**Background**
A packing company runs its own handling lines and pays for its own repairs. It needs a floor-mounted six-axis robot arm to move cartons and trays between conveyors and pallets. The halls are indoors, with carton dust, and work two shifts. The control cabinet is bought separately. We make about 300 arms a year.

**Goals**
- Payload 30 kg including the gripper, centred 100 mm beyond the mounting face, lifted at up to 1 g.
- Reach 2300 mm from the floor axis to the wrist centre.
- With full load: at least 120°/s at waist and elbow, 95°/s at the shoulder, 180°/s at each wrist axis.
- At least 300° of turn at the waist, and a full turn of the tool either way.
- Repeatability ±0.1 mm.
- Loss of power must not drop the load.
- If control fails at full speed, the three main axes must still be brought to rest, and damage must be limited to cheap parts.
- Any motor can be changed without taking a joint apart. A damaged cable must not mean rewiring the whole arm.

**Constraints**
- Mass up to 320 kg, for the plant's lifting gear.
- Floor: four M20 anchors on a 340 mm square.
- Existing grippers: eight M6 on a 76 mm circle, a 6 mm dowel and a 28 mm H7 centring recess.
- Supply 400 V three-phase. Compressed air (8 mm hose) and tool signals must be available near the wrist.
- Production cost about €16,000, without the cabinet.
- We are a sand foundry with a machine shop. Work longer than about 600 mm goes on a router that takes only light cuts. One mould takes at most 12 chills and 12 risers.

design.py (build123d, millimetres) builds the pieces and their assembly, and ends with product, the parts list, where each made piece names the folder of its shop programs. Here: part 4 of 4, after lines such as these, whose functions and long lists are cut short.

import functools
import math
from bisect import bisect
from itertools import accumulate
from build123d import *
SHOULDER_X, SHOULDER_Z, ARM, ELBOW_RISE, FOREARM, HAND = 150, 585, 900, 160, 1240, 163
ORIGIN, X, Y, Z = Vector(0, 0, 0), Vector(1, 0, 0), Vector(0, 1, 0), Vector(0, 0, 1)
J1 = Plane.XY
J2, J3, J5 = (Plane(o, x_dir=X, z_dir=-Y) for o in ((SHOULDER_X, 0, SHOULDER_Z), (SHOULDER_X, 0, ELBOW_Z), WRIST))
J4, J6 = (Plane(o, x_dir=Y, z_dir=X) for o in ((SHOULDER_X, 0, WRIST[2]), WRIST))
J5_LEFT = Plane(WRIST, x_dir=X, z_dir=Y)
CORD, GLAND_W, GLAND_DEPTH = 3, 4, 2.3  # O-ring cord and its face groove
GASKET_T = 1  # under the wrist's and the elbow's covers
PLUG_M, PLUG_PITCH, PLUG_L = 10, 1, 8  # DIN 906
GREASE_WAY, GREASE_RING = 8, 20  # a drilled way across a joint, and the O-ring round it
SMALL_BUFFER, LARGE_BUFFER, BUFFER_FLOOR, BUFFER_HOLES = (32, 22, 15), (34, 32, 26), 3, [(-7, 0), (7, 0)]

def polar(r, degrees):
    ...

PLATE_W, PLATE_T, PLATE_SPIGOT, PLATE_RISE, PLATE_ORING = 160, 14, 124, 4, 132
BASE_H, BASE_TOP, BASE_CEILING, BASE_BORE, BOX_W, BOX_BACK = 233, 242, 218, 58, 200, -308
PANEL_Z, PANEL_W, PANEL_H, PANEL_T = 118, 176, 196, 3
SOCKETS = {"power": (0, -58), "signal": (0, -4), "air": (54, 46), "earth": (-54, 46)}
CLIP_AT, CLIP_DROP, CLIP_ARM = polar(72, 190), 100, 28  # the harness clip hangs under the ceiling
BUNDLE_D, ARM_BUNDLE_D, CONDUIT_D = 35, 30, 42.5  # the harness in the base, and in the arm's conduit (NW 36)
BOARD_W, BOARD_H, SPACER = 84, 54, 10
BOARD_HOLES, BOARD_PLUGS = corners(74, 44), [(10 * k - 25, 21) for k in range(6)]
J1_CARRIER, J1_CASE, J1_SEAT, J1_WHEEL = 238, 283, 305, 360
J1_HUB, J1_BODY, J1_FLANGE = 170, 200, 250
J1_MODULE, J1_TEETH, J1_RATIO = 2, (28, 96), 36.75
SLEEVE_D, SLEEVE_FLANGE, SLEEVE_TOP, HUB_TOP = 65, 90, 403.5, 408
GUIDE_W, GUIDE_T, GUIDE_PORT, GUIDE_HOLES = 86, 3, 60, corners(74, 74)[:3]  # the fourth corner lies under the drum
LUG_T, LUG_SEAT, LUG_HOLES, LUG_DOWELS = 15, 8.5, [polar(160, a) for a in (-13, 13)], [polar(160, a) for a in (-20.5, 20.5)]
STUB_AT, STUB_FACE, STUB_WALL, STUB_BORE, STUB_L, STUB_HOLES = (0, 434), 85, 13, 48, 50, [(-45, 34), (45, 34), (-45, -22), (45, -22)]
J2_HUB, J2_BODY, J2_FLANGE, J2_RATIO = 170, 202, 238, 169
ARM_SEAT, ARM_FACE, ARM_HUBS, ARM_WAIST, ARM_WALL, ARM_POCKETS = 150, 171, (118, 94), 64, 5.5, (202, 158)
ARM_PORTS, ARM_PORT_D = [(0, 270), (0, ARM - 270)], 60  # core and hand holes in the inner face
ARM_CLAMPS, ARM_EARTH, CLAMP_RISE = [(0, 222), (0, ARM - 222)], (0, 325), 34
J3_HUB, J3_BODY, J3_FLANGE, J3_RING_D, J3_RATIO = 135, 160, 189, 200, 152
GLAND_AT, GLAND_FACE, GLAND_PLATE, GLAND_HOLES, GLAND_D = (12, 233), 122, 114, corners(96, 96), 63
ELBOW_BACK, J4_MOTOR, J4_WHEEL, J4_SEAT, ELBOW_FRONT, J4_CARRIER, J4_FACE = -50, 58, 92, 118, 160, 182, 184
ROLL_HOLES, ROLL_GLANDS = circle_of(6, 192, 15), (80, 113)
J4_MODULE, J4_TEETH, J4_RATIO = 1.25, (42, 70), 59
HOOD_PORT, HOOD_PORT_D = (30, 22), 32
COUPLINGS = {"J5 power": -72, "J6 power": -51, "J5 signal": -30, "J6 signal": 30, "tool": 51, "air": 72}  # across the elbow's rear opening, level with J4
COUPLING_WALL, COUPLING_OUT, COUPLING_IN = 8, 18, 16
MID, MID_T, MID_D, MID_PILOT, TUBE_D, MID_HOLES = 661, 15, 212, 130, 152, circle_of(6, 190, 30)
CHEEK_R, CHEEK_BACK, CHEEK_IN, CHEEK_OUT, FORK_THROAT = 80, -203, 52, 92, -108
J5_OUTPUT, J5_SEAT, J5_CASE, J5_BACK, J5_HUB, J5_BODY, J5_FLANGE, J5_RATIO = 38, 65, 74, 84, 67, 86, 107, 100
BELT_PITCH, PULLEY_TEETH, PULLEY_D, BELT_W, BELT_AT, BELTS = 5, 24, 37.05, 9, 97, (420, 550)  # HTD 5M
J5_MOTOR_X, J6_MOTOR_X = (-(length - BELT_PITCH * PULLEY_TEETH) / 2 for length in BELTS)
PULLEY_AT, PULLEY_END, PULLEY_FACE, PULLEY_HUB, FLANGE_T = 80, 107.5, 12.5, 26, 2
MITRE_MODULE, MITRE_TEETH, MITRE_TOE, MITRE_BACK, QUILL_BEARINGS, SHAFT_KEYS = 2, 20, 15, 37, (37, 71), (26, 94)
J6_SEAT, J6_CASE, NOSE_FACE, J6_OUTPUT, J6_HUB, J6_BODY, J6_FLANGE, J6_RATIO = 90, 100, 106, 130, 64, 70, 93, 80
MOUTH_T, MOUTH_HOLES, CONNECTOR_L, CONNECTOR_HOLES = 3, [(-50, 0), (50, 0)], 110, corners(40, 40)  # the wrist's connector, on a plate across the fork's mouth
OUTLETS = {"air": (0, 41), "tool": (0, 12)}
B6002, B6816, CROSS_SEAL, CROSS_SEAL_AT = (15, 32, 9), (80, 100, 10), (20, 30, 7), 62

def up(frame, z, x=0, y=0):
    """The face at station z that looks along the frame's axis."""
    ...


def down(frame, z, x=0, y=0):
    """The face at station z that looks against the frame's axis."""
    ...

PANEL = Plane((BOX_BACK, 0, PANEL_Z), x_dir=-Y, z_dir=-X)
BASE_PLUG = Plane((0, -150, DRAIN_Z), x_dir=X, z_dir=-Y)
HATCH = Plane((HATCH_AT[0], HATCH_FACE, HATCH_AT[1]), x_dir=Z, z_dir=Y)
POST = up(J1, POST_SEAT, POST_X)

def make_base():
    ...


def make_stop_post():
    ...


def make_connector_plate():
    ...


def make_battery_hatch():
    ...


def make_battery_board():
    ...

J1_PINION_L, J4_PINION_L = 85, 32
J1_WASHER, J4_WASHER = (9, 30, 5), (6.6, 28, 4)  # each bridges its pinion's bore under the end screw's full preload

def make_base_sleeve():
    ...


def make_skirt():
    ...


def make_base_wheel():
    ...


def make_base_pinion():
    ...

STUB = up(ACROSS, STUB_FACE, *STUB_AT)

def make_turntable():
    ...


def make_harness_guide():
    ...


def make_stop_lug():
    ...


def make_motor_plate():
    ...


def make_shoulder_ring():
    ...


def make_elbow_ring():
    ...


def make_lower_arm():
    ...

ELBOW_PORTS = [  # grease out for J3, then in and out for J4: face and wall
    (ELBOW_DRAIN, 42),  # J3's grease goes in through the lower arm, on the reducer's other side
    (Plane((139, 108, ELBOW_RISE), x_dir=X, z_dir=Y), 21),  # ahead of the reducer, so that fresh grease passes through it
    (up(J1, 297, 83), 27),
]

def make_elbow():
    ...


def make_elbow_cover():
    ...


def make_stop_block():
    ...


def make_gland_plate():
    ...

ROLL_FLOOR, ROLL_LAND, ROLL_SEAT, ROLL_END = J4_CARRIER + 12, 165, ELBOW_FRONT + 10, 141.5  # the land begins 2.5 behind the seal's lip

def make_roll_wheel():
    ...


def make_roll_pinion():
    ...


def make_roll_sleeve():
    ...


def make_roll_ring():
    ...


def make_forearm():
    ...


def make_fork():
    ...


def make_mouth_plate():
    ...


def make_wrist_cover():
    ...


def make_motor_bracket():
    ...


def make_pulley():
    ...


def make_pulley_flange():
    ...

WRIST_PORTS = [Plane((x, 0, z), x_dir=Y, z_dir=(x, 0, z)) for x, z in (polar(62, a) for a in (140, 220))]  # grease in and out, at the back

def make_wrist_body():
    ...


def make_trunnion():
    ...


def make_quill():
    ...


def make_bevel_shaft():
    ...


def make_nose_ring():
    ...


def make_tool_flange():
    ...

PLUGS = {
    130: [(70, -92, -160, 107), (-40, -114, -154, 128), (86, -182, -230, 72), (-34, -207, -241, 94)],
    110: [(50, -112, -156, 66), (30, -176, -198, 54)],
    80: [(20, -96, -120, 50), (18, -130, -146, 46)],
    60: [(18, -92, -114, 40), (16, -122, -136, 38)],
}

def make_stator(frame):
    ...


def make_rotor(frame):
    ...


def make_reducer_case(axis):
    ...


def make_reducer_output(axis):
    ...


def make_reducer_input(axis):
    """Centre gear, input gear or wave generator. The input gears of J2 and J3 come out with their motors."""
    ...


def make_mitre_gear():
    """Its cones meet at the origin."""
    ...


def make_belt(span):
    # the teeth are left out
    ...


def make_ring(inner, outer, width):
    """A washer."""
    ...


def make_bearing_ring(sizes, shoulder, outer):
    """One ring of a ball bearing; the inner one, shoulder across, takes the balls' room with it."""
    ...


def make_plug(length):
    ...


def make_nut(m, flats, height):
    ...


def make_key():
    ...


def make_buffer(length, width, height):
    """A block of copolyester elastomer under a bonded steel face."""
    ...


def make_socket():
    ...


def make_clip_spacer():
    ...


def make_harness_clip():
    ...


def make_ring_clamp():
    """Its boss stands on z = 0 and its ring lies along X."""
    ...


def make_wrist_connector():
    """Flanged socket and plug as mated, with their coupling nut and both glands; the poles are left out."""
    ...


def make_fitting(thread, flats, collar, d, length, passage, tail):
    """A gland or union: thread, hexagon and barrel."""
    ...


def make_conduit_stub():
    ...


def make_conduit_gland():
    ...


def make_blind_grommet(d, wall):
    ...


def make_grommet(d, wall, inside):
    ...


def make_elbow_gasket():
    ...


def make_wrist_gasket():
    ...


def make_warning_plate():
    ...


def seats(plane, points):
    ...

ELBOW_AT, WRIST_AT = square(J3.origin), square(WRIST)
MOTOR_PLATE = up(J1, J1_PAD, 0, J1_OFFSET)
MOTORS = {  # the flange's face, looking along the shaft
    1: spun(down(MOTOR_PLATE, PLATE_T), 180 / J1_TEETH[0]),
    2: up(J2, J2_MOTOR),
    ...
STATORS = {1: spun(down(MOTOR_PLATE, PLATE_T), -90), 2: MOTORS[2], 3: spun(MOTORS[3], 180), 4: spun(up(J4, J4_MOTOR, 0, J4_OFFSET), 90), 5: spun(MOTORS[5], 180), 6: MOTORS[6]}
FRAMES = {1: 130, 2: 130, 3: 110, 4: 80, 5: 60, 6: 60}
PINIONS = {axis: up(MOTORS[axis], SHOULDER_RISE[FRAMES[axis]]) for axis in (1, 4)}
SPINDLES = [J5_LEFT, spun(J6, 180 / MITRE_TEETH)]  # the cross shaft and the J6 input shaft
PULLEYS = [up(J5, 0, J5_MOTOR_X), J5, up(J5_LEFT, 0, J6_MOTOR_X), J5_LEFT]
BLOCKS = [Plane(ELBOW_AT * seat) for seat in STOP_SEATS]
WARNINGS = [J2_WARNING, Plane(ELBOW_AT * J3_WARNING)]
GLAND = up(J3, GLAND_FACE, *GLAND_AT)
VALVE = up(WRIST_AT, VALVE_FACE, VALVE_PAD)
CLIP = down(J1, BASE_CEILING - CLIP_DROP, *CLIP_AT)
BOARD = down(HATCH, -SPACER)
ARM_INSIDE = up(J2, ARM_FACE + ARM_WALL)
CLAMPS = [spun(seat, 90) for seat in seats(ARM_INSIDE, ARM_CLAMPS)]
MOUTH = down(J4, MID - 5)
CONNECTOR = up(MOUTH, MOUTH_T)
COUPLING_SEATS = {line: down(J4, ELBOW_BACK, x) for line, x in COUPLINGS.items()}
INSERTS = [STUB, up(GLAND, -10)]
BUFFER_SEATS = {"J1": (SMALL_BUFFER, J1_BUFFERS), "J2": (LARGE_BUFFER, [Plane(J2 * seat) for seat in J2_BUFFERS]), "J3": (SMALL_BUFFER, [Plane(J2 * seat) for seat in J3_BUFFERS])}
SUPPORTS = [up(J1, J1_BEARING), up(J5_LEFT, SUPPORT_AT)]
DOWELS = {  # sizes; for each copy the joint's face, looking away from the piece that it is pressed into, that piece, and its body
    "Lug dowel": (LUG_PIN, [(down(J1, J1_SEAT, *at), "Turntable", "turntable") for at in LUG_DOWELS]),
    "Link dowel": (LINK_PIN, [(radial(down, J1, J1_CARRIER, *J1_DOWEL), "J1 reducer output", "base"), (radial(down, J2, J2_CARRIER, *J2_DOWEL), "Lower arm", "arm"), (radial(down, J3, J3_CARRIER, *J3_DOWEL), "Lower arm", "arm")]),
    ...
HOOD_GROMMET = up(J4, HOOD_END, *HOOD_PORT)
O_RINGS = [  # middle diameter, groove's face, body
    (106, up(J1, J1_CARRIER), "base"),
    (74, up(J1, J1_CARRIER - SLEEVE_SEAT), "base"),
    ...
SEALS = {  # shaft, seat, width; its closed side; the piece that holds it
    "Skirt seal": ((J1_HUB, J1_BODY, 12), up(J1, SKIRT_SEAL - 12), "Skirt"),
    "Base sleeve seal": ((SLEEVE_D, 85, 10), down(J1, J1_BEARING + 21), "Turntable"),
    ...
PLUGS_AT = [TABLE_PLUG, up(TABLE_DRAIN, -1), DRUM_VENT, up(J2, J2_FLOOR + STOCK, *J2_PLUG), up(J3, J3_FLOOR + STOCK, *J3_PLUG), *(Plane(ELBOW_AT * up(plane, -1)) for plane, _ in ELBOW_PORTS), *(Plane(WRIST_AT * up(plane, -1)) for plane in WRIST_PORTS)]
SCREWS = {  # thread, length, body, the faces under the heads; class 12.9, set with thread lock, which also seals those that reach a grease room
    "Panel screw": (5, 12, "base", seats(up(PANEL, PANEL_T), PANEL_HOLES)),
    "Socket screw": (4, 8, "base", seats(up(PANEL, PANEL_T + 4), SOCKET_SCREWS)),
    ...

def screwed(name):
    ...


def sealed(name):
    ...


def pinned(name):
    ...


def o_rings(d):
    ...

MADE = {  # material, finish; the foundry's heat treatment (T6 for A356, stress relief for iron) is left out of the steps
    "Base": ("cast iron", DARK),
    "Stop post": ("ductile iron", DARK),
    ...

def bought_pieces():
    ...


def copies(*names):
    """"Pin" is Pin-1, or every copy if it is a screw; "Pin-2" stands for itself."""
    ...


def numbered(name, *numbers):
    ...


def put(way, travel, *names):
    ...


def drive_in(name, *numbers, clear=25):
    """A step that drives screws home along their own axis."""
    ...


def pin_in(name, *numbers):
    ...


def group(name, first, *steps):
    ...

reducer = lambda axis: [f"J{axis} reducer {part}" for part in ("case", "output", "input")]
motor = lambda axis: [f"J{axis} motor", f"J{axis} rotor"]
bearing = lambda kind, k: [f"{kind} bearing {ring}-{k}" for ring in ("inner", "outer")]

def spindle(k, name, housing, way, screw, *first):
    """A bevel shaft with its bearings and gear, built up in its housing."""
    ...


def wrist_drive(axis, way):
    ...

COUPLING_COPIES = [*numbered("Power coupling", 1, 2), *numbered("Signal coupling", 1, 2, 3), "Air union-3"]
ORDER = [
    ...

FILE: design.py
    group("elbow", ["Elbow"], put(-Y, 55, "O-ring 156"), put(-Y, 135, "@J3 gearing"), put(-Y, 65, "@elbow ring"), drive_in("J3 case screw"), put(-Y, 40, "Elbow seal"),
          *(put(plane.z_dir, 20, f"Grease plug-{k}") for k, (plane, _) in enumerate(ELBOW_PORTS, 6)), put(Y, 110, "O-ring 101"), put(Y, 240, "@J3 motor"), drive_in("J3 motor screw"), put(Y, 20, "Warning plate-2"), drive_in("J3 warning screw"),
          put(-Y, 30, "Stop block-1", "Stop block-2"), drive_in("Stop screw"), put(-Y, 25, "@gland"), drive_in("Gland plate screw"),
          put(X, 110, "Roll sleeve seal"), put(X, 110, "@J4 gearing"), drive_in("J4 case screw"), put(X, 45, "Roll seal"), put(-X, 165, "@J4 motor"), drive_in("J4 motor screw"),
          put(-X, 25, *COUPLING_COPIES)),
    put(Y, 35, "@elbow"), drive_in("J3 arm screw"),
    group("forearm", ["Roll ring"], put(-X, 50, "O-ring 77", "O-ring 110"), pin_in("Tube dowel", 1), pin_in("Tube dowel", 2), put(X, 150, "Roll sleeve"), drive_in("Roll sleeve screw"),
          put(X, 20, "Forearm"), drive_in("Roll ring screw"), pin_in("Tube dowel", 3)),
    put(X, 135, "@forearm"), drive_in("J4 carrier screw"),
    spindle(1, "cross shaft", "Trunnion", Y, "Cross gear screw", put(-Y, 35, *bearing("Support", 2)), put(Y, 30, "Cross shaft seal")), spindle(2, "J6 shaft", "Quill", X, "J6 gear screw"),
    group("wrist body", ["Wrist body"], pin_in("Wrist dowel", 1), *(put(plane.z_dir, 20, f"Grease plug-{k}") for k, plane in enumerate(WRIST_PORTS, 9))),
    group("tool flange", ["Tool flange"], pin_in("Wrist dowel", 2)),
    group("connector", ["Mouth plate"], put(-X, 40, "Wrist connector"), drive_in("Connector screw", clear=80)),
    group("wrist", ["Fork"], put(Z, 25, "Air union-2", "Tool socket"), put(X, 160, "@wrist body"), put(-Y, 70, *reducer(5)), drive_in("J5 case screw"), drive_in("J5 output screw"),
          put(Y, 95, "@cross shaft"), drive_in("Trunnion screw"), put(X, 110, "@J6 shaft"), drive_in("Quill screw"),
          put(X, 40, *reducer(6)), drive_in("J6 case screw"), put(X, 30, "End washer-3"), drive_in("J6 input screw"),
          put(X, 35, "Nose ring"), drive_in("Nose screw"), put(X, 15, "Nose seal"), put(X, 25, "@tool flange"), drive_in("Tool flange screw"),
          *wrist_drive(5, -Y), *wrist_drive(6, Y), put(-X, 45, "@connector"), drive_in("Mouth plate screw")),
    put(X, 100, "@wrist"), *({"put": [f"Fork screw-{k + 1}"], "path": [(45, 0, 0), (0, *at)]} for k, at in enumerate(MID_HOLES)),
    put(-Y, 35, "Wrist gasket-1"), put(-Y, 35, "Wrist cover-1"), drive_in("Wrist cover screw", *range(1, 7)), put(Y, 35, "Wrist gasket-2"), put(Y, 35, "Wrist cover-2"), drive_in("Wrist cover screw", *range(7, 13)),
    group("elbow cover", ["Elbow cover"], put(-X, 15, "Cover grommet")), put(-X, 60, "Elbow gasket"), put(-X, 60, "@elbow cover"), drive_in("Elbow cover screw"),
    group("panel", ["Connector plate"], put(-X, 35, "Power socket", "Signal socket"), drive_in("Socket screw"), put(-X, 25, "Air union"), put(X, 20, "Union nut"), drive_in("Earth screw"), put(X, 20, "Earth nut")),
    put(-X, 45, "@panel"), drive_in("Panel screw"),
    group("hatch", ["Battery hatch"], put(-Y, 15, *numbered("Board spacer", 1, 2, 3, 4)), drive_in("Spacer screw"), put(-Y, 15, "Battery board"), drive_in("Board screw")),
    put(Y, 45, "@hatch"), drive_in("Hatch screw"),
]

LINKS = {
    "base": ["Base", "J1 reducer output"],
    "turntable": ["Turntable", "Skirt", "Skirt seal", "Base sleeve seal", "Support bearing outer-1", "J1 reducer case", "J1 motor", "Stop lug", "Harness guide", "Guide grommet", "Conduit stub", "Cable insert-1", "Motor plate", "J2 motor", "J2 reducer case", "Shoulder ring", "Shoulder seal", *numbered("Grease plug", 1, 2, 3), "Warning plate-1"],
    "J1 input": ["J1 reducer input", "Base wheel", "Support bearing inner-1"],
    "J1 rotor": ["J1 rotor", "Base pinion", "Base pinion washer"],
    "J2 rotor": ["J2 rotor", "J2 reducer input"],
    "arm": ["Lower arm", "J2 reducer output", "J3 reducer output", "Arm grommet-1", "Arm grommet-2", *numbered("Grease plug", 4, 5), *numbered("J2 buffer", 1, 2), *numbered("J3 buffer", 1, 2), "Ring clamp-1", "Ring clamp-2", "Earth nut-2"],
    "elbow": ["Elbow", "J3 reducer case", "Elbow ring", "Elbow seal", "J3 motor", "Stop block-1", "Stop block-2", "Gland plate", "Conduit gland", "Gland nut", "Cable insert-2", *COUPLING_COPIES, "J4 reducer case", "J4 motor", "Roll seal", "Roll sleeve seal", "Elbow cover", "Cover grommet", *numbered("Grease plug", 6, 7, 8), "Elbow gasket", "Warning plate-2"],
    "J3 rotor": ["J3 rotor", "J3 reducer input"],
    "J4 input": ["J4 reducer input", "Roll wheel"],
    "J4 rotor": ["J4 rotor", "Roll pinion", "Roll pinion washer"],
    "forearm": ["Forearm", "J4 reducer output", "Roll ring", "Roll sleeve", "Fork", "Wrist cover-1", "Wrist cover-2", "Wrist gasket-1", "Wrist gasket-2", "J5 reducer case", "Support bearing outer-2", "J5 motor", "J6 motor", "Motor bracket-1", "Motor bracket-2", "J5 belt", "J6 belt", "Air union-2", "Tool socket", "Mouth plate", "Wrist connector"],
    "J5 rotor": ["J5 rotor", "Pulley-1", "Pulley flange-1", "Pulley screw-1"],
    "J5 input": ["J5 reducer input", "Pulley-2", "Pulley flange-2", "Pulley screw-2"],
    "J6 rotor": ["J6 rotor", "Pulley-3", "Pulley flange-3", "Pulley screw-3"],
    "wrist": ["Wrist body", "J5 reducer output", "Trunnion", "Support bearing inner-2", "Quill", *numbered("Shaft bearing outer", 1, 2, 3, 4), "J6 reducer case", "Nose ring", "Nose seal", "Cross shaft seal", *numbered("Grease plug", 9, 10)],
    "cross shaft": ["Bevel shaft-1", "Mitre gear-1", "End washer-1", "Key-1", "Key-2", *numbered("Shaft bearing inner", 1, 2), "Pulley-4", "Pulley flange-4", "Pulley screw-4"],
    "J6 input": ["Bevel shaft-2", "Mitre gear-2", "End washer-2", "End washer-3", "Key-3", "Key-4", *numbered("Shaft bearing inner", 3, 4), "J6 reducer input"],
    "flange": ["Tool flange", "J6 reducer output"],
}


def members(link):
    rings = [f"O-ring {d - CORD}-{sum(r[0] == d for r in O_RINGS[:k + 1])}" for k, (d, _, owner) in enumerate(O_RINGS) if owner == link]
    dowels = [f"{name}-{k + 1}" for name, (_, places) in DOWELS.items() for k, (_, _, owner) in enumerate(places) if owner == link]
    return copies(*LINKS[link], *rings, *dowels, *(name for name, screw in SCREWS.items() if screw[2] == link))


def hinge(name, on, moves, at, axis, *span):
    return {"name": name, "type": "hinge", "on": on, "moves": moves, "at": tuple(at.origin), "axis": tuple(axis), **({"range": span} if span else {})}


def geared(axis, follows, ratio):
    return {"follows": follows, "drive": f"J{axis}", "ratio": ratio, "between": copies(f"J{axis} reducer input", f"J{axis} reducer output"), "unit": True}


def driven(axis, rated, peak, speed, **more):
    return {"joint": f"J{axis}", "by": copies(*motor(axis)), "rated": rated, "peak": peak, "speed": speed, "brake": True, **more}


# Harness: a loop in the base, up the J1 sleeve, out of the turntable's stub, in a conduit into the lower arm's pocket, up the arm, in a second conduit from its
# upper pocket to the elbow's gland and couplings, and through the J4 sleeve to a connector in the fork's mouth
# It is three made-up parts, each renewed alone. The base's is fed upward, small ends first: its staggered motor plugs (M23, 27 across) and M12 plugs pass every
# bore (42.5 at least), and conduits, inserts and grommets are split. The forearm's is fed backward: its M12 plugs (15 across) pass the J4 sleeve one by one. The wrist has its own.
# It is gripped on both sides of each joint, far enough apart to twist about 180 degrees a metre: J1 by the base's clip and the guide's grommet,
# J2 and J3 by an insert and a holder in the arm, J4 by couplings and connector.
# Each conduit is 790 long and swivels at both ends; it keeps a bend radius of 130 or more over its joint's whole range.

LINES = {  # diameters
    "J1 power": 10, "J2 power": 10, "J3 power": 9, "J4 power": 8, "J5 power": 8, "J6 power": 8,
    **{f"J{axis} signal": 6 for axis in FRAMES}, "air": 8, "tool": 6, "earth": 4,
}


def laid(*layers):
    """Each line's place in a bundle; the lines of a layer lie side by side on a circle."""
    found = {}
    for names in layers:
        sizes, count = [LINES[name] for name in names], len(names)
        r = sum(sizes) / (2 * count * math.sin(math.pi / count)) if count > 1 else 0
        found |= {name: polar(r, 360 * (run - size / 2) / sum(sizes)) for name, size, run in zip(names, sizes, accumulate(sizes))}
    return found


IN_BASE = laid(["J4 signal", "J5 signal", "J6 signal", "tool", "earth"], ["J1 power", "J1 signal", "J3 power", "J4 power", "J5 power", "J3 signal", "J6 power", "air", "J2 signal", "J2 power"])
IN_ARM = laid(["air"], ["earth", "J4 signal", "J3 power", "J4 power", "J5 signal", "J5 power", "J3 signal", "J6 power", "J6 signal", "tool"])
IN_FOREARM = laid(["J5 signal", "J6 power", "air", "J6 signal", "tool", "J5 power"])
COIL = [(34, 26), (54, 8), (56, 0), (54, -8), (34, -26)]  # by quarter turns: radius, and its growth
point = lambda frame, z, x=0, y=0: up(frame, z, x, y).origin
TRUNK = {  # link, point, heading, bundle
    "box": ("base", (-190, 12, 125), X, IN_BASE),  # slack to tip the connector plate out
    "clip": ("base", point(CLIP, BUNDLE_D / 2 + 3, 0, -CLIP_ARM), X, IN_BASE),
    "loop in": ("base", (24, 84, 62), (0.9, 0.4, -0.2), IN_BASE),
    "loop front": ("base", (124, 0, 40), -Y, IN_BASE),
    "loop side": ("base", (14, -122, 38), -X, IN_BASE),
    "loop out": ("base", (-58, -62, 64), (0.1, 0.85, 0.5), IN_BASE),
    "sleeve foot": ("base", (0, 0, BASE_CEILING - 5), Z, IN_BASE),
    "sleeve top": ("turntable", (0, 0, HUB_TOP), Z, IN_BASE),
    "rise": ("turntable", (-2, 0, 490), Z, IN_ARM),
    "crest": ("turntable", (-62, 0, 552), -X, IN_ARM),
    "fall": ("turntable", (-122, -4, 494), -Z, IN_ARM),
    "turn": ("turntable", (-62, -14, STUB_AT[1]), X, IN_ARM),
    "stub": ("turntable", point(STUB, -STUB_WALL), -Y, IN_ARM),
    "stub mouth": ("turntable", point(STUB, STUB_L), -Y, IN_ARM),
    "low turn": ("turntable", point(J2, 292, -118, -189), (0.6, -0.8, -0.04), IN_ARM),
    "low loop": ("turntable", point(J2, 370, 29, -114), (0.68, 0.1, 0.73), IN_ARM),
    "low rim": ("arm", point(J2, 269, 66, 29), (-0.3, 0.72, 0.62), IN_ARM),
    "low pocket": ("arm", point(J2, 204, 10, 138), (-0.28, 0, 0.96), IN_ARM),
    "low clamp": ("arm", point(CLAMPS[0], CLAMP_RISE, 10), Z, IN_ARM),
    "high clamp": ("arm", point(CLAMPS[1], CLAMP_RISE, -10), Z, IN_ARM),
    "high pocket": ("arm", point(J3, 219, -12, -93), (-0.08, -0.3, 0.95), IN_ARM),
    "high rim": ("arm", point(J3, 323, -20, -5), (0.08, -0.9, 0.4), IN_ARM),
    "high loop": ("elbow", point(J3, 425, 16, 134), (0.15, 0.11, 0.97), IN_ARM),
    "high turn": ("elbow", point(J3, 316, 24, 252), (-0.08, 0.97, 0.2), IN_ARM),
    "gland mouth": ("elbow", point(GLAND, 54), Y, IN_ARM),
    "gland": ("elbow", point(GLAND, -10), Y, IN_ARM),
    "elbow": ("elbow", point(J4, -31, -64, 58), (-1, 0.1, -0.15), IN_ARM),
    "roll sleeve": ("elbow", point(J4, ELBOW_BACK - 30), X, IN_FOREARM),
    "sleeve mouth": ("forearm", point(J4, ROLL_FLOOR + 10), X, IN_FOREARM),
    # a service loop: it lets the wrist stand 180 off, to be plugged in before it is bolted on
    **{f"coil {k}": ("forearm", point(J4, 278 + 55 * k, *polar(r, 90 * k)), (55, *tuple(Vector(out, 1.5 * r).rotate(Axis.Z, 90 * k))[:2]), IN_FOREARM) for k, (r, out) in enumerate(COIL)},
    "connector": ("forearm", point(CONNECTOR, CONNECTOR_L - 30), X, IN_FOREARM),
}


def strand(line, last, first="box"):
    """One line's way along the trunk, at its place in the bundle, between the stations named."""
    across, way, found, names = Y, X, [], list(TRUNK)
    for link, at, heading, bundle in (TRUNK[name] for name in names[names.index(first):names.index(last) + 1]):
        heading = Vector(heading).normalized()
        if way.cross(heading).length > 1e-6:
            across = across.rotate(Axis(ORIGIN, way.cross(heading)), way.get_angle(heading))
        way = heading
        found.append((link, point(Plane(at, x_dir=across, z_dir=heading), 0, *bundle[line]), heading))
    return found


def socket_back(name, at=(0, 0), depth=16):
    return "base", up(up(PANEL, PANEL_T - depth, *SOCKETS[name]), 0, *at).origin, X


def plug(axis, kind, link, heading):
    """Where a cable enters a motor's power or signal plug from the side."""
    plugs = PLUGS[FRAMES[axis]]
    across, z0, z1, depth = plugs[len(plugs) // 2 - 1 if kind == "power" else -1]
    middle = STATORS[axis].from_local_coords((0, min(abs(across) / 4, 6) - depth, (z0 + z1) / 2))
    return link, middle - heading * (abs(across) / 2), heading


def cable(d, way, finish="black rubber"):
    tidy = lambda v, digits: [round(c, digits) for c in v]
    return {"d": d, "finish": finish, "through": [[link, tidy(Vector(at), 1), tidy(Vector(heading).normalized(), 3)] for link, at, heading in way]}


def pole(axis, kind):
    return socket_back(kind, (12 * axis - 42, 0))


def lead(axis, kind, last, link, heading, *between):
    """From a base socket along the trunk to a motor."""
    line = f"J{axis} {kind}"
    return cable(LINES[line], [pole(axis, kind), *strand(line, last), *((link, *at) for at in between), plug(axis, kind, link, heading)])


def to_wrist(line, start, *rest, finish="black rubber"):
    """A line from the base to its coupling in the elbow, from there to the wrist's connector, and its flying lead from there on."""
    seat, x, way = COUPLING_SEATS[line], COUPLINGS[line], strand(line, "connector", "roll sleeve")
    down_front = [("elbow", point(J4, 16, -66, 34), (0, (x + 72) / 90, -1))] if x < 0 else [("elbow", point(J4, 22, -66, 30), (0.2, 0.3, -1)), ("elbow", point(J4, 34, x / 2 - 22, -26), Y)]
    out, back = point(seat, COUPLING_OUT + 12), way[0][1]
    turn_back = ("elbow", (out + back - X * (back - out).length) / 2, back - out)
    parts = [[start, *strand(line, "gland"), *down_front, ("elbow", point(seat, -COUPLING_IN), -X)],
             [("elbow", point(seat, COUPLING_OUT), -X), turn_back, *way], [("forearm", way[-1][1] + X * CONNECTOR_L, X), *rest]]
    return [cable(LINES[line], part, finish) for part in parts]


def conduit(first, last):
    names = list(TRUNK)
    return cable(CONDUIT_D, [TRUNK[name][:3] for name in names[names.index(first):names.index(last) + 1]], "black plastic")


def outlet(name, depth):
    at = up(VALVE, -depth, *OUTLETS[name]).origin
    return [*(("forearm", at + (x, 0, depth - 57), X) for x in (-130, -42)), ("forearm", at, Z)]


near_wrist = lambda x, y, z: ("forearm", WRIST_AT.origin + (x, y, z), X)
out_of_hood = lambda y: [(point(J4, -112, -14, 28) + Y * y, (-1, 0.9, -0.25)), (HOOD_GROMMET.origin + Y * y, -X), (HOOD_GROMMET.origin + (-48, 50 + y, -50), (0, 0.6, -1))]
HARNESS = [
    lead(1, "power", "sleeve top", "turntable", Y, ((-92, 30, 540), (-0.5, 0.2, 1))),
    lead(1, "signal", "sleeve top", "turntable", Y, ((-68, 38, 580), (-0.3, 0.2, 1))),
    lead(2, "power", "sleeve top", "turntable", Y, ((30, 34, 478), (0.8, 0.6, 0.3))),
    lead(2, "signal", "sleeve top", "turntable", X, ((36, 22, 496), (1, 0.5, 0.2)), ((90, 105, 500), Y), ((92, 195, 500), Y)),
    lead(3, "power", "elbow", "elbow", X, *out_of_hood(-3), ((18, 122, 1545), (0.9, 0.3, -0.2))),
    lead(3, "signal", "elbow", "elbow", X, *out_of_hood(4.5), ((25, 160, 1540), (0.9, 0.4, -0.2))),
    lead(4, "power", "elbow", "elbow", Z, ((70, 0, 1660), Y)),
    lead(4, "signal", "elbow", "elbow", Z, ((58, 0, 1662), Y)),
    *to_wrist("J5 power", pole(5, "power"), near_wrist(-250, 26, 36), plug(5, "power", "forearm", X)),
    *to_wrist("J5 signal", pole(5, "signal"), near_wrist(-250, 48, 35), plug(5, "signal", "forearm", X)),
    *to_wrist("J6 power", pole(6, "power"), plug(6, "power", "forearm", X)),
    *to_wrist("J6 signal", pole(6, "signal"), plug(6, "signal", "forearm", X)),
    *to_wrist("air", socket_back("air"), *outlet("air", 16), finish="blue plastic"),
    *to_wrist("tool", socket_back("signal", (0, 10)), *outlet("tool", 10)),
    conduit("stub mouth", "low clamp"),
    conduit("high clamp", "gland mouth"),
    cable(LINES["earth"], [socket_back("power", (-34, 10)), ("base", (-262, 52, 115), (0, 0.1, 1)), ("base", point(PANEL, -9, *SOCKETS["earth"]), -X)], "green plastic"),
    cable(LINES["earth"], [socket_back("power", (34, 10)), *strand("earth", "low clamp"), ("arm", point(ARM_INSIDE, 7, ARM_EARTH[0], ARM_EARTH[1] - 3), Z)], "green plastic"),
    *(cable(2.5, [("base", point(BOARD, 8, *at), -Y), ("base", pole(axis, "signal")[1], -X)], "red plastic") for axis, at in zip(FRAMES, BOARD_PLUGS)),
]

if __name__ == "__main__":
    assembly = Compound(children=[
        Location(J1) * make_base(),  # Base-1
        Location(PANEL) * make_connector_plate(),  # Connector plate-1
        Location(up(PANEL, PANEL_T, *SOCKETS["power"])) * make_socket(),  # Power socket-1
        Location(up(PANEL, PANEL_T, *SOCKETS["signal"])) * make_socket(),  # Signal socket-1
        *[Location(at) * make_fitting(14, 17, 5, 15, 18, 8, 16) for at in (up(PANEL, PANEL_T, *SOCKETS["air"]), up(VALVE, 0, *OUTLETS["air"]), COUPLING_SEATS["air"])],  # Air union
        *[Location(COUPLING_SEATS[line]) * make_fitting(14, 17, 4, 12, COUPLING_OUT, 8, COUPLING_IN) for line in ("J5 power", "J6 power")],  # Power coupling
        *[Location(COUPLING_SEATS[line]) * make_fitting(14, 17, 4, 12, COUPLING_OUT, 6, COUPLING_IN) for line in ("J5 signal", "J6 signal", "tool")],  # Signal coupling
        Location(up(VALVE, 0, *OUTLETS["tool"])) * make_fitting(14, 17, 4, 13, 14, LINES["tool"], 10),  # Tool socket-1
        Location(down(PANEL, 0, *SOCKETS["air"])) * make_nut(14, 17, 4),  # Union nut-1
        *[Location(at) * make_nut(6, 10, 5.2) for at in (down(PANEL, 0, *SOCKETS["earth"]), up(ARM_INSIDE, 0, *ARM_EARTH))],  # Earth nut
        Location(HATCH) * make_battery_hatch(),  # Battery hatch-1
        *[Location(at) * make_nut(3, 5.5, SPACER) for at in seats(down(BOARD, 0), BOARD_HOLES)],  # Board spacer
        Location(BOARD) * make_battery_board(),  # Battery board-1
        Location(POST) * make_stop_post(),  # Stop post-1
        *[Location(at) * make_buffer(*SMALL_BUFFER) for at in BUFFER_SEATS["J1"][1]],  # J1 buffer
        *[Location(at) * make_buffer(*LARGE_BUFFER) for at in BUFFER_SEATS["J2"][1]],  # J2 buffer
        *[Location(at) * make_buffer(*SMALL_BUFFER) for at in BUFFER_SEATS["J3"][1]],  # J3 buffer
        Location(J1) * make_base_sleeve(),  # Base sleeve-1
        Location(J1) * make_reducer_case(1),  # J1 reducer case-1
        Location(J1) * make_reducer_output(1),  # J1 reducer output-1
        Location(J1) * make_reducer_input(1),  # J1 reducer input-1
        Location(STATORS[1]) * make_stator(FRAMES[1]),  # J1 motor-1
        Location(MOTORS[1]) * make_rotor(FRAMES[1]),  # J1 rotor-1
        Location(J1) * make_skirt(),  # Skirt-1
        Location(J1) * make_turntable(),  # Turntable-1
        Location(up(J1, J1_WHEEL)) * make_base_wheel(),  # Base wheel-1
        Location(PINIONS[1]) * make_base_pinion(),  # Base pinion-1
        Location(up(PINIONS[1], J1_PINION_L)) * make_ring(*J1_WASHER),  # Base pinion washer-1
        *[Location(at) * make_bearing_ring(B6816, 87, False) for at in SUPPORTS],  # Support bearing inner
        *[Location(at) * make_bearing_ring(B6816, 87, True) for at in SUPPORTS],  # Support bearing outer
        Location(up(J1, J1_SEAT - LUG_T)) * make_stop_lug(),  # Stop lug-1
        Location(up(J1, HUB_TOP)) * make_harness_guide(),  # Harness guide-1
        Location(up(J1, HUB_TOP)) * make_grommet(GUIDE_PORT, GUIDE_T, BUNDLE_D),  # Guide grommet-1
        Location(STUB) * make_conduit_stub(),  # Conduit stub-1
        *[Location(at) * make_ring(ARM_BUNDLE_D, CONDUIT_D, 14) for at in INSERTS],  # Cable insert
        Location(MOTOR_PLATE) * make_motor_plate(),  # Motor plate-1
        Location(J2) * make_reducer_case(2),  # J2 reducer case-1
        Location(J2) * make_reducer_output(2),  # J2 reducer output-1
        Location(J2) * make_reducer_input(2),  # J2 reducer input-1
        Location(STATORS[2]) * make_stator(FRAMES[2]),  # J2 motor-1
        Location(MOTORS[2]) * make_rotor(FRAMES[2]),  # J2 rotor-1
        Location(J2) * make_shoulder_ring(),  # Shoulder ring-1
        Location(J2) * make_lower_arm(),  # Lower arm-1
        *[Location(at) * make_blind_grommet(ARM_PORT_D, ARM_WALL) for at in seats(up(J2, ARM_FACE), ARM_PORTS)],  # Arm grommet
        *[Location(at) * make_ring_clamp() for at in CLAMPS],  # Ring clamp
        Location(MOUTH) * make_mouth_plate(),  # Mouth plate-1
        Location(CONNECTOR) * make_wrist_connector(),  # Wrist connector-1
        Location(J3) * make_reducer_case(3),  # J3 reducer case-1
        Location(J3) * make_reducer_output(3),  # J3 reducer output-1
        Location(J3) * make_reducer_input(3),  # J3 reducer input-1
        Location(STATORS[3]) * make_stator(FRAMES[3]),  # J3 motor-1
        Location(MOTORS[3]) * make_rotor(FRAMES[3]),  # J3 rotor-1
        Location(J3) * make_elbow_ring(),  # Elbow ring-1
        Location(ELBOW_AT) * make_elbow(),  # Elbow-1
        *[Location(at) * make_stop_block() for at in BLOCKS],  # Stop block
        Location(GLAND) * make_gland_plate(),  # Gland plate-1
        Location(up(GLAND, 4)) * make_conduit_gland(),  # Conduit gland-1
        Location(down(GLAND, 0)) * make_nut(GLAND_D, 66, 7),  # Gland nut-1
        Location(J4) * make_elbow_cover(),  # Elbow cover-1
        Location(up(J4, ELBOW_BACK - GASKET_T)) * make_elbow_gasket(),  # Elbow gasket-1
        *[Location(at) * make_warning_plate() for at in WARNINGS],  # Warning plate
        Location(HOOD_GROMMET) * make_grommet(HOOD_PORT_D, 4, 15),  # Cover grommet-1
        Location(J4) * make_reducer_case(4),  # J4 reducer case-1
        Location(J4) * make_reducer_output(4),  # J4 reducer output-1
        Location(J4) * make_reducer_input(4),  # J4 reducer input-1
        Location(STATORS[4]) * make_stator(FRAMES[4]),  # J4 motor-1
        Location(MOTORS[4]) * make_rotor(FRAMES[4]),  # J4 rotor-1
        Location(up(J4, J4_WHEEL - 14)) * make_roll_wheel(),  # Roll wheel-1
        Location(PINIONS[4]) * make_roll_pinion(),  # Roll pinion-1
        Location(up(PINIONS[4], J4_PINION_L)) * make_ring(*J4_WASHER),  # Roll pinion washer-1
        Location(J4) * make_roll_ring(),  # Roll ring-1
        Location(J4) * make_roll_sleeve(),  # Roll sleeve-1
        Location(J4) * make_forearm(),  # Forearm-1
        Location(WRIST_AT) * make_fork(),  # Fork-1
        *[Location(at) * make_wrist_cover() for at in (J5, J5_LEFT)],  # Wrist cover
        *[Location(up(at, CHEEK_OUT)) * make_wrist_gasket() for at in (J5, J5_LEFT)],  # Wrist gasket
        Location(J5) * make_reducer_case(5),  # J5 reducer case-1
        Location(J5) * make_reducer_output(5),  # J5 reducer output-1
        Location(J5) * make_reducer_input(5),  # J5 reducer input-1
        Location(STATORS[5]) * make_stator(FRAMES[5]),  # J5 motor-1
        Location(MOTORS[5]) * make_rotor(FRAMES[5]),  # J5 rotor-1
        Location(J6) * make_reducer_case(6),  # J6 reducer case-1
        Location(J6) * make_reducer_output(6),  # J6 reducer output-1
        Location(SPINDLES[1]) * make_reducer_input(6),  # J6 reducer input-1
        Location(STATORS[6]) * make_stator(FRAMES[6]),  # J6 motor-1
        Location(MOTORS[6]) * make_rotor(FRAMES[6]),  # J6 rotor-1
        *[Location(MOTORS[axis]) * make_motor_bracket() for axis in (5, 6)],  # Motor bracket
        *[Location(at) * make_pulley() for at in PULLEYS],  # Pulley
        *[Location(up(at, PULLEY_END)) * make_pulley_flange() for at in PULLEYS],  # Pulley flange
        Location(up(J5, BELT_AT)) * make_belt(-J5_MOTOR_X),  # J5 belt-1
        Location(up(J5_LEFT, BELT_AT)) * make_belt(-J6_MOTOR_X),  # J6 belt-1
        Location(WRIST_AT) * make_wrist_body(),  # Wrist body-1
        Location(J5_LEFT) * make_trunnion(),  # Trunnion-1
        Location(J6) * make_quill(),  # Quill-1
        *[Location(at) * make_bevel_shaft() for at in SPINDLES],  # Bevel shaft
        *[Location(at) * make_mitre_gear() for at in SPINDLES],  # Mitre gear

        *[Location(at * Plane((4, 0, z), x_dir=Z, z_dir=X)) * make_key() for at in SPINDLES for z in SHAFT_KEYS],  # Key
        *[Location(up(at, z)) * make_bearing_ring(B6002, 20.4, False) for at in SPINDLES for z in QUILL_BEARINGS],  # Shaft bearing inner
        *[Location(up(at, z)) * make_bearing_ring(B6002, 20.4, True) for at in SPINDLES for z in QUILL_BEARINGS],  # Shaft bearing outer
        *[Location(at) * make_ring(5.5, 18, 2) for at in (*(down(s, MITRE_TOE) for s in SPINDLES), up(SPINDLES[1], PULLEY_END))],  # End washer
        Location(J6) * make_nose_ring(),  # Nose ring-1
        Location(J6) * make_tool_flange(),  # Tool flange-1
        *[Location(at) * make_plug(PLUG_L) for at in PLUGS_AT],  # Grease plug
        Location(BASE_PLUG) * make_plug(PLUG_L),  # Blanking plug-1
        Location(down(J1, BASE_CEILING, *CLIP_AT)) * make_clip_spacer(),  # Clip spacer-1
        Location(CLIP) * make_harness_clip(),  # Harness clip-1
        sealed("Skirt seal"),  # Skirt seal-1
        sealed("Base sleeve seal"),  # Base sleeve seal-1
        sealed("Shoulder seal"),  # Shoulder seal-1
        sealed("Elbow seal"),  # Elbow seal-1
        sealed("Roll seal"),  # Roll seal-1
        sealed("Roll sleeve seal"),  # Roll sleeve seal-1
        sealed("Cross shaft seal"),  # Cross shaft seal-1
        sealed("Nose seal"),  # Nose seal-1
        *pinned("Lug dowel"),  # Lug dowel
        *pinned("Link dowel"),  # Link dowel
        *pinned("Tube dowel"),  # Tube dowel
        *pinned("Ring dowel"),  # Ring dowel
        *pinned("Wrist dowel"),  # Wrist dowel
        *o_rings(GREASE_RING),  # O-ring 17
        *o_rings(56),  # O-ring 53
        *o_rings(74),  # O-ring 71
        *o_rings(ROLL_GLANDS[0]),  # O-ring 77
        *o_rings(104),  # O-ring 101
        *o_rings(106),  # O-ring 103
        *o_rings(ROLL_GLANDS[1]),  # O-ring 110
        *o_rings(122),  # O-ring 119
        *o_rings(PLATE_ORING),  # O-ring 129
        *o_rings(J3_BODY - 2),  # O-ring 155
        *o_rings(159),  # O-ring 156
        *o_rings(J1_BODY - 2),  # O-ring 195
        *o_rings(J2_BODY - 2),  # O-ring 197
        *o_rings(210),  # O-ring 207
        *screwed("Panel screw"),  # Panel screw
        *screwed("Socket screw"),  # Socket screw
        *screwed("Spacer screw"),  # Spacer screw
        *screwed("Hatch screw"),  # Hatch screw
        *screwed("Board screw"),  # Board screw
        *screwed("Earth screw"),  # Earth screw
        *screwed("Clip screw"),  # Clip screw
        *screwed("Post screw"),  # Post screw
        *screwed("J1 buffer screw"),  # J1 buffer screw
        *screwed("J2 buffer screw"),  # J2 buffer screw
        *screwed("J3 buffer screw"),  # J3 buffer screw
        *screwed("J1 carrier screw"),  # J1 carrier screw
        *screwed("J1 case screw"),  # J1 case screw
        *screwed("J1 wheel screw"),  # J1 wheel screw
        *screwed("J1 pinion screw"),  # J1 pinion screw
        *screwed("Lug screw"),  # Lug screw
        *screwed("Motor plate screw"),  # Motor plate screw
        *screwed("J1 motor screw"),  # J1 motor screw
        *screwed("Guide screw"),  # Guide screw
        *screwed("Stub screw"),  # Stub screw
        *screwed("J2 case screw"),  # J2 case screw
        *screwed("J2 motor screw"),  # J2 motor screw
        *screwed("J2 warning screw"),  # J2 warning screw
        *screwed("J2 input screw"),  # J2 input screw
        *screwed("J2 arm screw"),  # J2 arm screw
        *screwed("J3 arm screw"),  # J3 arm screw
        *screwed("Arm clamp screw"),  # Arm clamp screw
        *screwed("Arm earth screw"),  # Arm earth screw
        *screwed("J3 case screw"),  # J3 case screw
        *screwed("J3 motor screw"),  # J3 motor screw
        *screwed("J3 warning screw"),  # J3 warning screw
        *screwed("J3 input screw"),  # J3 input screw
        *screwed("Stop screw"),  # Stop screw
        *screwed("Gland plate screw"),  # Gland plate screw
        *screwed("J4 case screw"),  # J4 case screw
        *screwed("J4 wheel screw"),  # J4 wheel screw
        *screwed("J4 pinion screw"),  # J4 pinion screw
        *screwed("J4 motor screw"),  # J4 motor screw
        *screwed("Elbow cover screw"),  # Elbow cover screw
        *screwed("Roll ring screw"),  # Roll ring screw
        *screwed("Roll sleeve screw"),  # Roll sleeve screw
        *screwed("J4 carrier screw"),  # J4 carrier screw
        *screwed("Fork screw"),  # Fork screw
        *screwed("Mouth plate screw"),  # Mouth plate screw
        *screwed("Connector screw"),  # Connector screw
        *screwed("J5 case screw"),  # J5 case screw
        *screwed("J5 output screw"),  # J5 output screw
        *screwed("Trunnion screw"),  # Trunnion screw
        *screwed("Quill screw"),  # Quill screw
        *screwed("Cross gear screw"),  # Cross gear screw
        *screwed("J6 gear screw"),  # J6 gear screw
        *screwed("J6 input screw"),  # J6 input screw
        *screwed("J6 case screw"),  # J6 case screw
        *screwed("Nose screw"),  # Nose screw
        *screwed("Tool flange screw"),  # Tool flange screw
        *screwed("Wrist motor screw"),  # Wrist motor screw
        *screwed("Bracket screw"),  # Bracket screw
        *screwed("Pulley screw"),  # Pulley screw
        *screwed("Wrist cover screw"),  # Wrist cover screw
    ])

    product = {
        "name": "Six-axis handling robot, 30 kg, 2300 mm",
        "yearly": 300,
        "pieces": {name: {"folder": name.lower().replace(" ", "_"), "material": material, "finish": finish} for name, (material, finish) in MADE.items()} | bought_pieces(),
        "bodies": {link: members(link) for link in LINKS},
        "joins": [
            *([*copies(name, holder), "press"] for name, (_, _, holder) in SEALS.items()),
            *([*copies(ring, seat), "press"] for ring, seat in (("Support bearing inner-1", "Base wheel"), ("Support bearing inner-2", "Trunnion"))),
            *([f"Shaft bearing inner-{k}", f"Bevel shaft-{(k + 1) // 2}", "press"] for k in (1, 2, 3, 4)),
            *([f"{name}-{k + 1}", *copies(holder), "press"] for name, (_, places) in DOWELS.items() for k, (_, holder, _) in enumerate(places)),
            *([f"Cable insert-{k}", *copies(fitting), "press"] for k, fitting in ((1, "Conduit stub"), (2, "Conduit gland"))),
            *([*copies(grommet, wall), "snap"] for grommet, wall in (("Guide grommet", "Harness guide"), ("Arm grommet-1", "Lower arm"), ("Arm grommet-2", "Lower arm"), ("Cover grommet", "Elbow cover"))),
        ],
        "joints": [
            # The controller keeps inside the stops: J1 at 166, J2 at -84 and 150, J3 at -140 and 97. The drives' peak torque puts 25 to 32 MPa on a buffer.
            # A crash at full speed and load is taken by buffer and brake, and on J1 by the lug's tongue: J1 1180 J at 37 kN, J2 610 J at 55 kN, J3 250 J at 30 kN.
            hinge("J1", "base", "turntable", up(J1, J1_CASE), Z, -165, 165),
            hinge("J2", "turntable", "arm", up(J2, 100), Y, -80, 145),
            hinge("J3", "arm", "elbow", up(J3, 120), Y, -138, 82),
            hinge("J4", "elbow", "forearm", up(J4, 135), X, -170, 170),
            hinge("J5", "forearm", "wrist", J5, Y, -120, 120),
            hinge("J6", "wrist", "flange", up(J6, 110), X, -360, 360),
            hinge("J1 input", "turntable", "J1 input", up(J1, J1_WHEEL), Z),
            hinge("J1 rotor", "turntable", "J1 rotor", MOTORS[1], Z),
            hinge("J2 rotor", "turntable", "J2 rotor", MOTORS[2], Y),
            hinge("J3 rotor", "elbow", "J3 rotor", MOTORS[3], Y),
            hinge("J4 input", "elbow", "J4 input", up(J4, J4_SEAT), X),
            hinge("J4 rotor", "elbow", "J4 rotor", MOTORS[4], X),
            hinge("J5 input", "forearm", "J5 input", up(J5, J5_SEAT), Y),
            hinge("J5 rotor", "forearm", "J5 rotor", MOTORS[5], Y),
            hinge("J6 input", "wrist", "J6 input", up(J6, 60), X),
            hinge("cross shaft", "wrist", "cross shaft", up(J5_LEFT, 60), Y),
            hinge("J6 rotor", "forearm", "J6 rotor", MOTORS[6], Y),
        ],
        "couples": [
            geared(1, "J1 input", -J1_RATIO), geared(2, "J2 rotor", J2_RATIO), geared(3, "J3 rotor", -J3_RATIO), geared(4, "J4 input", J4_RATIO), geared(5, "J5 input", -J5_RATIO), geared(6, "J6 input", -J6_RATIO),
            {"follows": "J1 rotor", "drive": "J1 input", "ratio": -J1_TEETH[1] / J1_TEETH[0], "between": copies("Base pinion", "Base wheel")},
            {"follows": "J4 rotor", "drive": "J4 input", "ratio": -J4_TEETH[1] / J4_TEETH[0], "between": copies("Roll pinion", "Roll wheel")},
            {"follows": "J5 rotor", "drive": "J5 input", "between": ["Pulley-1", "Pulley-2"], "belt": "J5 belt-1"},
            {"follows": "cross shaft", "drive": "J6 input", "ratio": -1, "between": ["Mitre gear-1", "Mitre gear-2"]},
            {"follows": "J6 rotor", "drive": "cross shaft", "between": ["Pulley-3", "Pulley-4"], "belt": "J6 belt-1"},  # the rotor turns by J5's angle too, which the controller makes up
        ],
        # Each rating is the lower of the reducer's and of what its motor gives through it (cycloidal 80%, with a spur pair 75%, strain wave 70%).
        # J1's main bearing carries J2's torque and 250 N m of weight: the controller starts and stops J2 with 3600 at most (3850 of the 3920 allowed).
        # J2's peak is reached in an emergency stop only (5250 of the 7840 allowed for a moment).
        "drives": [driven(1, 1176, 2940, 140), driven(2, 2000, 5000, 110), driven(3, 900, 1960, 140), driven(4, 175, 530, 220), driven(5, 87, 204, 220), driven(6, 44, 96, 330, **{"with": "J5"})],
        # With 30 kg centred 100 beyond the flange, gravity asks 1890 N m of J2, 760 of J3 and 82 of J5; a load centred further out must be lighter.
        "tools": [{"on": "Tool flange-1", "at": tuple(up(J6, HAND).origin), "payload_kg": 30}],
        # Rails, all from the controller's cabinet but the last:
        #   400 V three-phase from six servo drives, through the power socket (16 A a pole, 9 A drawn); stop button and contactors cut it in the cabinet
        #   24 V 5 A, fused, for the six spring-applied brakes, through the power socket; without it they hold 1.5 times the load
        #   5 V 1 A for the six encoders and 24 V 2 A, fused, for the tool, through the signal socket
        #   3.6 V from the battery board's cell keeps the turn counts: a pair from each of its six plugs is crimped to an encoder cable's backup pair, behind the socket
        # Earth goes from the power socket to the plate's screw and the base, through each motor's earth core to the link that carries it, and by a wire to the lower arm's screw.
        # Drives and cables; each power cable has three phases, earth and the brake's pair, each encoder cable four shielded pairs (supply, data, backup, and the thermal protector, to its drive's input):
        #   J1, J2: 9 A, 27 A peak, drive 30 A, 1.5 mm2;  J3: 6 A, 18 A peak, drive 20 A, 1 mm2
        #   J4: 2.4 A, 7 A peak, drive 10 A, 0.75 mm2;  J5, J6: 1.4 A, 4 A peak, drives 5 A, 0.5 mm2
        "cables": HARNESS,
        "order": ORDER,
        "show": [
            {"move": {"J1": -70, "J2": 35, "J3": 5, "J5": 50}, "seconds": 1.3},
            {"move": {"J2": 50, "J3": 10, "J5": 30}, "seconds": 0.6},
            {"move": {"J2": 10, "J3": -10, "J5": 90}, "seconds": 0.8},
            {"move": {"J1": 100, "J6": 180}, "seconds": 1.9},
            {"move": {"J2": 40, "J3": -25, "J4": 90, "J5": -45, "J6": -90}, "seconds": 1.3},
            {"move": {"J1": 0, "J2": 0, "J3": 0, "J4": 0, "J5": 0, "J6": 0}, "seconds": 1.3},
        ],
        "stands": False,
        "mounted": ["Base-1"],
        "spec": {
            "grams": 245000,  # a low estimate: volumes and listed weights give about 281000 without the harness
            "volts": 400,
            "loads": [{"on": "Tool flange-1", "newtons": 590, "way": [0, 0, -1], "at": tuple(up(J6, HAND).origin)}],  # the payload, lifted at 1 g
            "mates": [["Tool flange-1", "PCD 76"], ["Base-1", "holes 340"]],
        },
    }
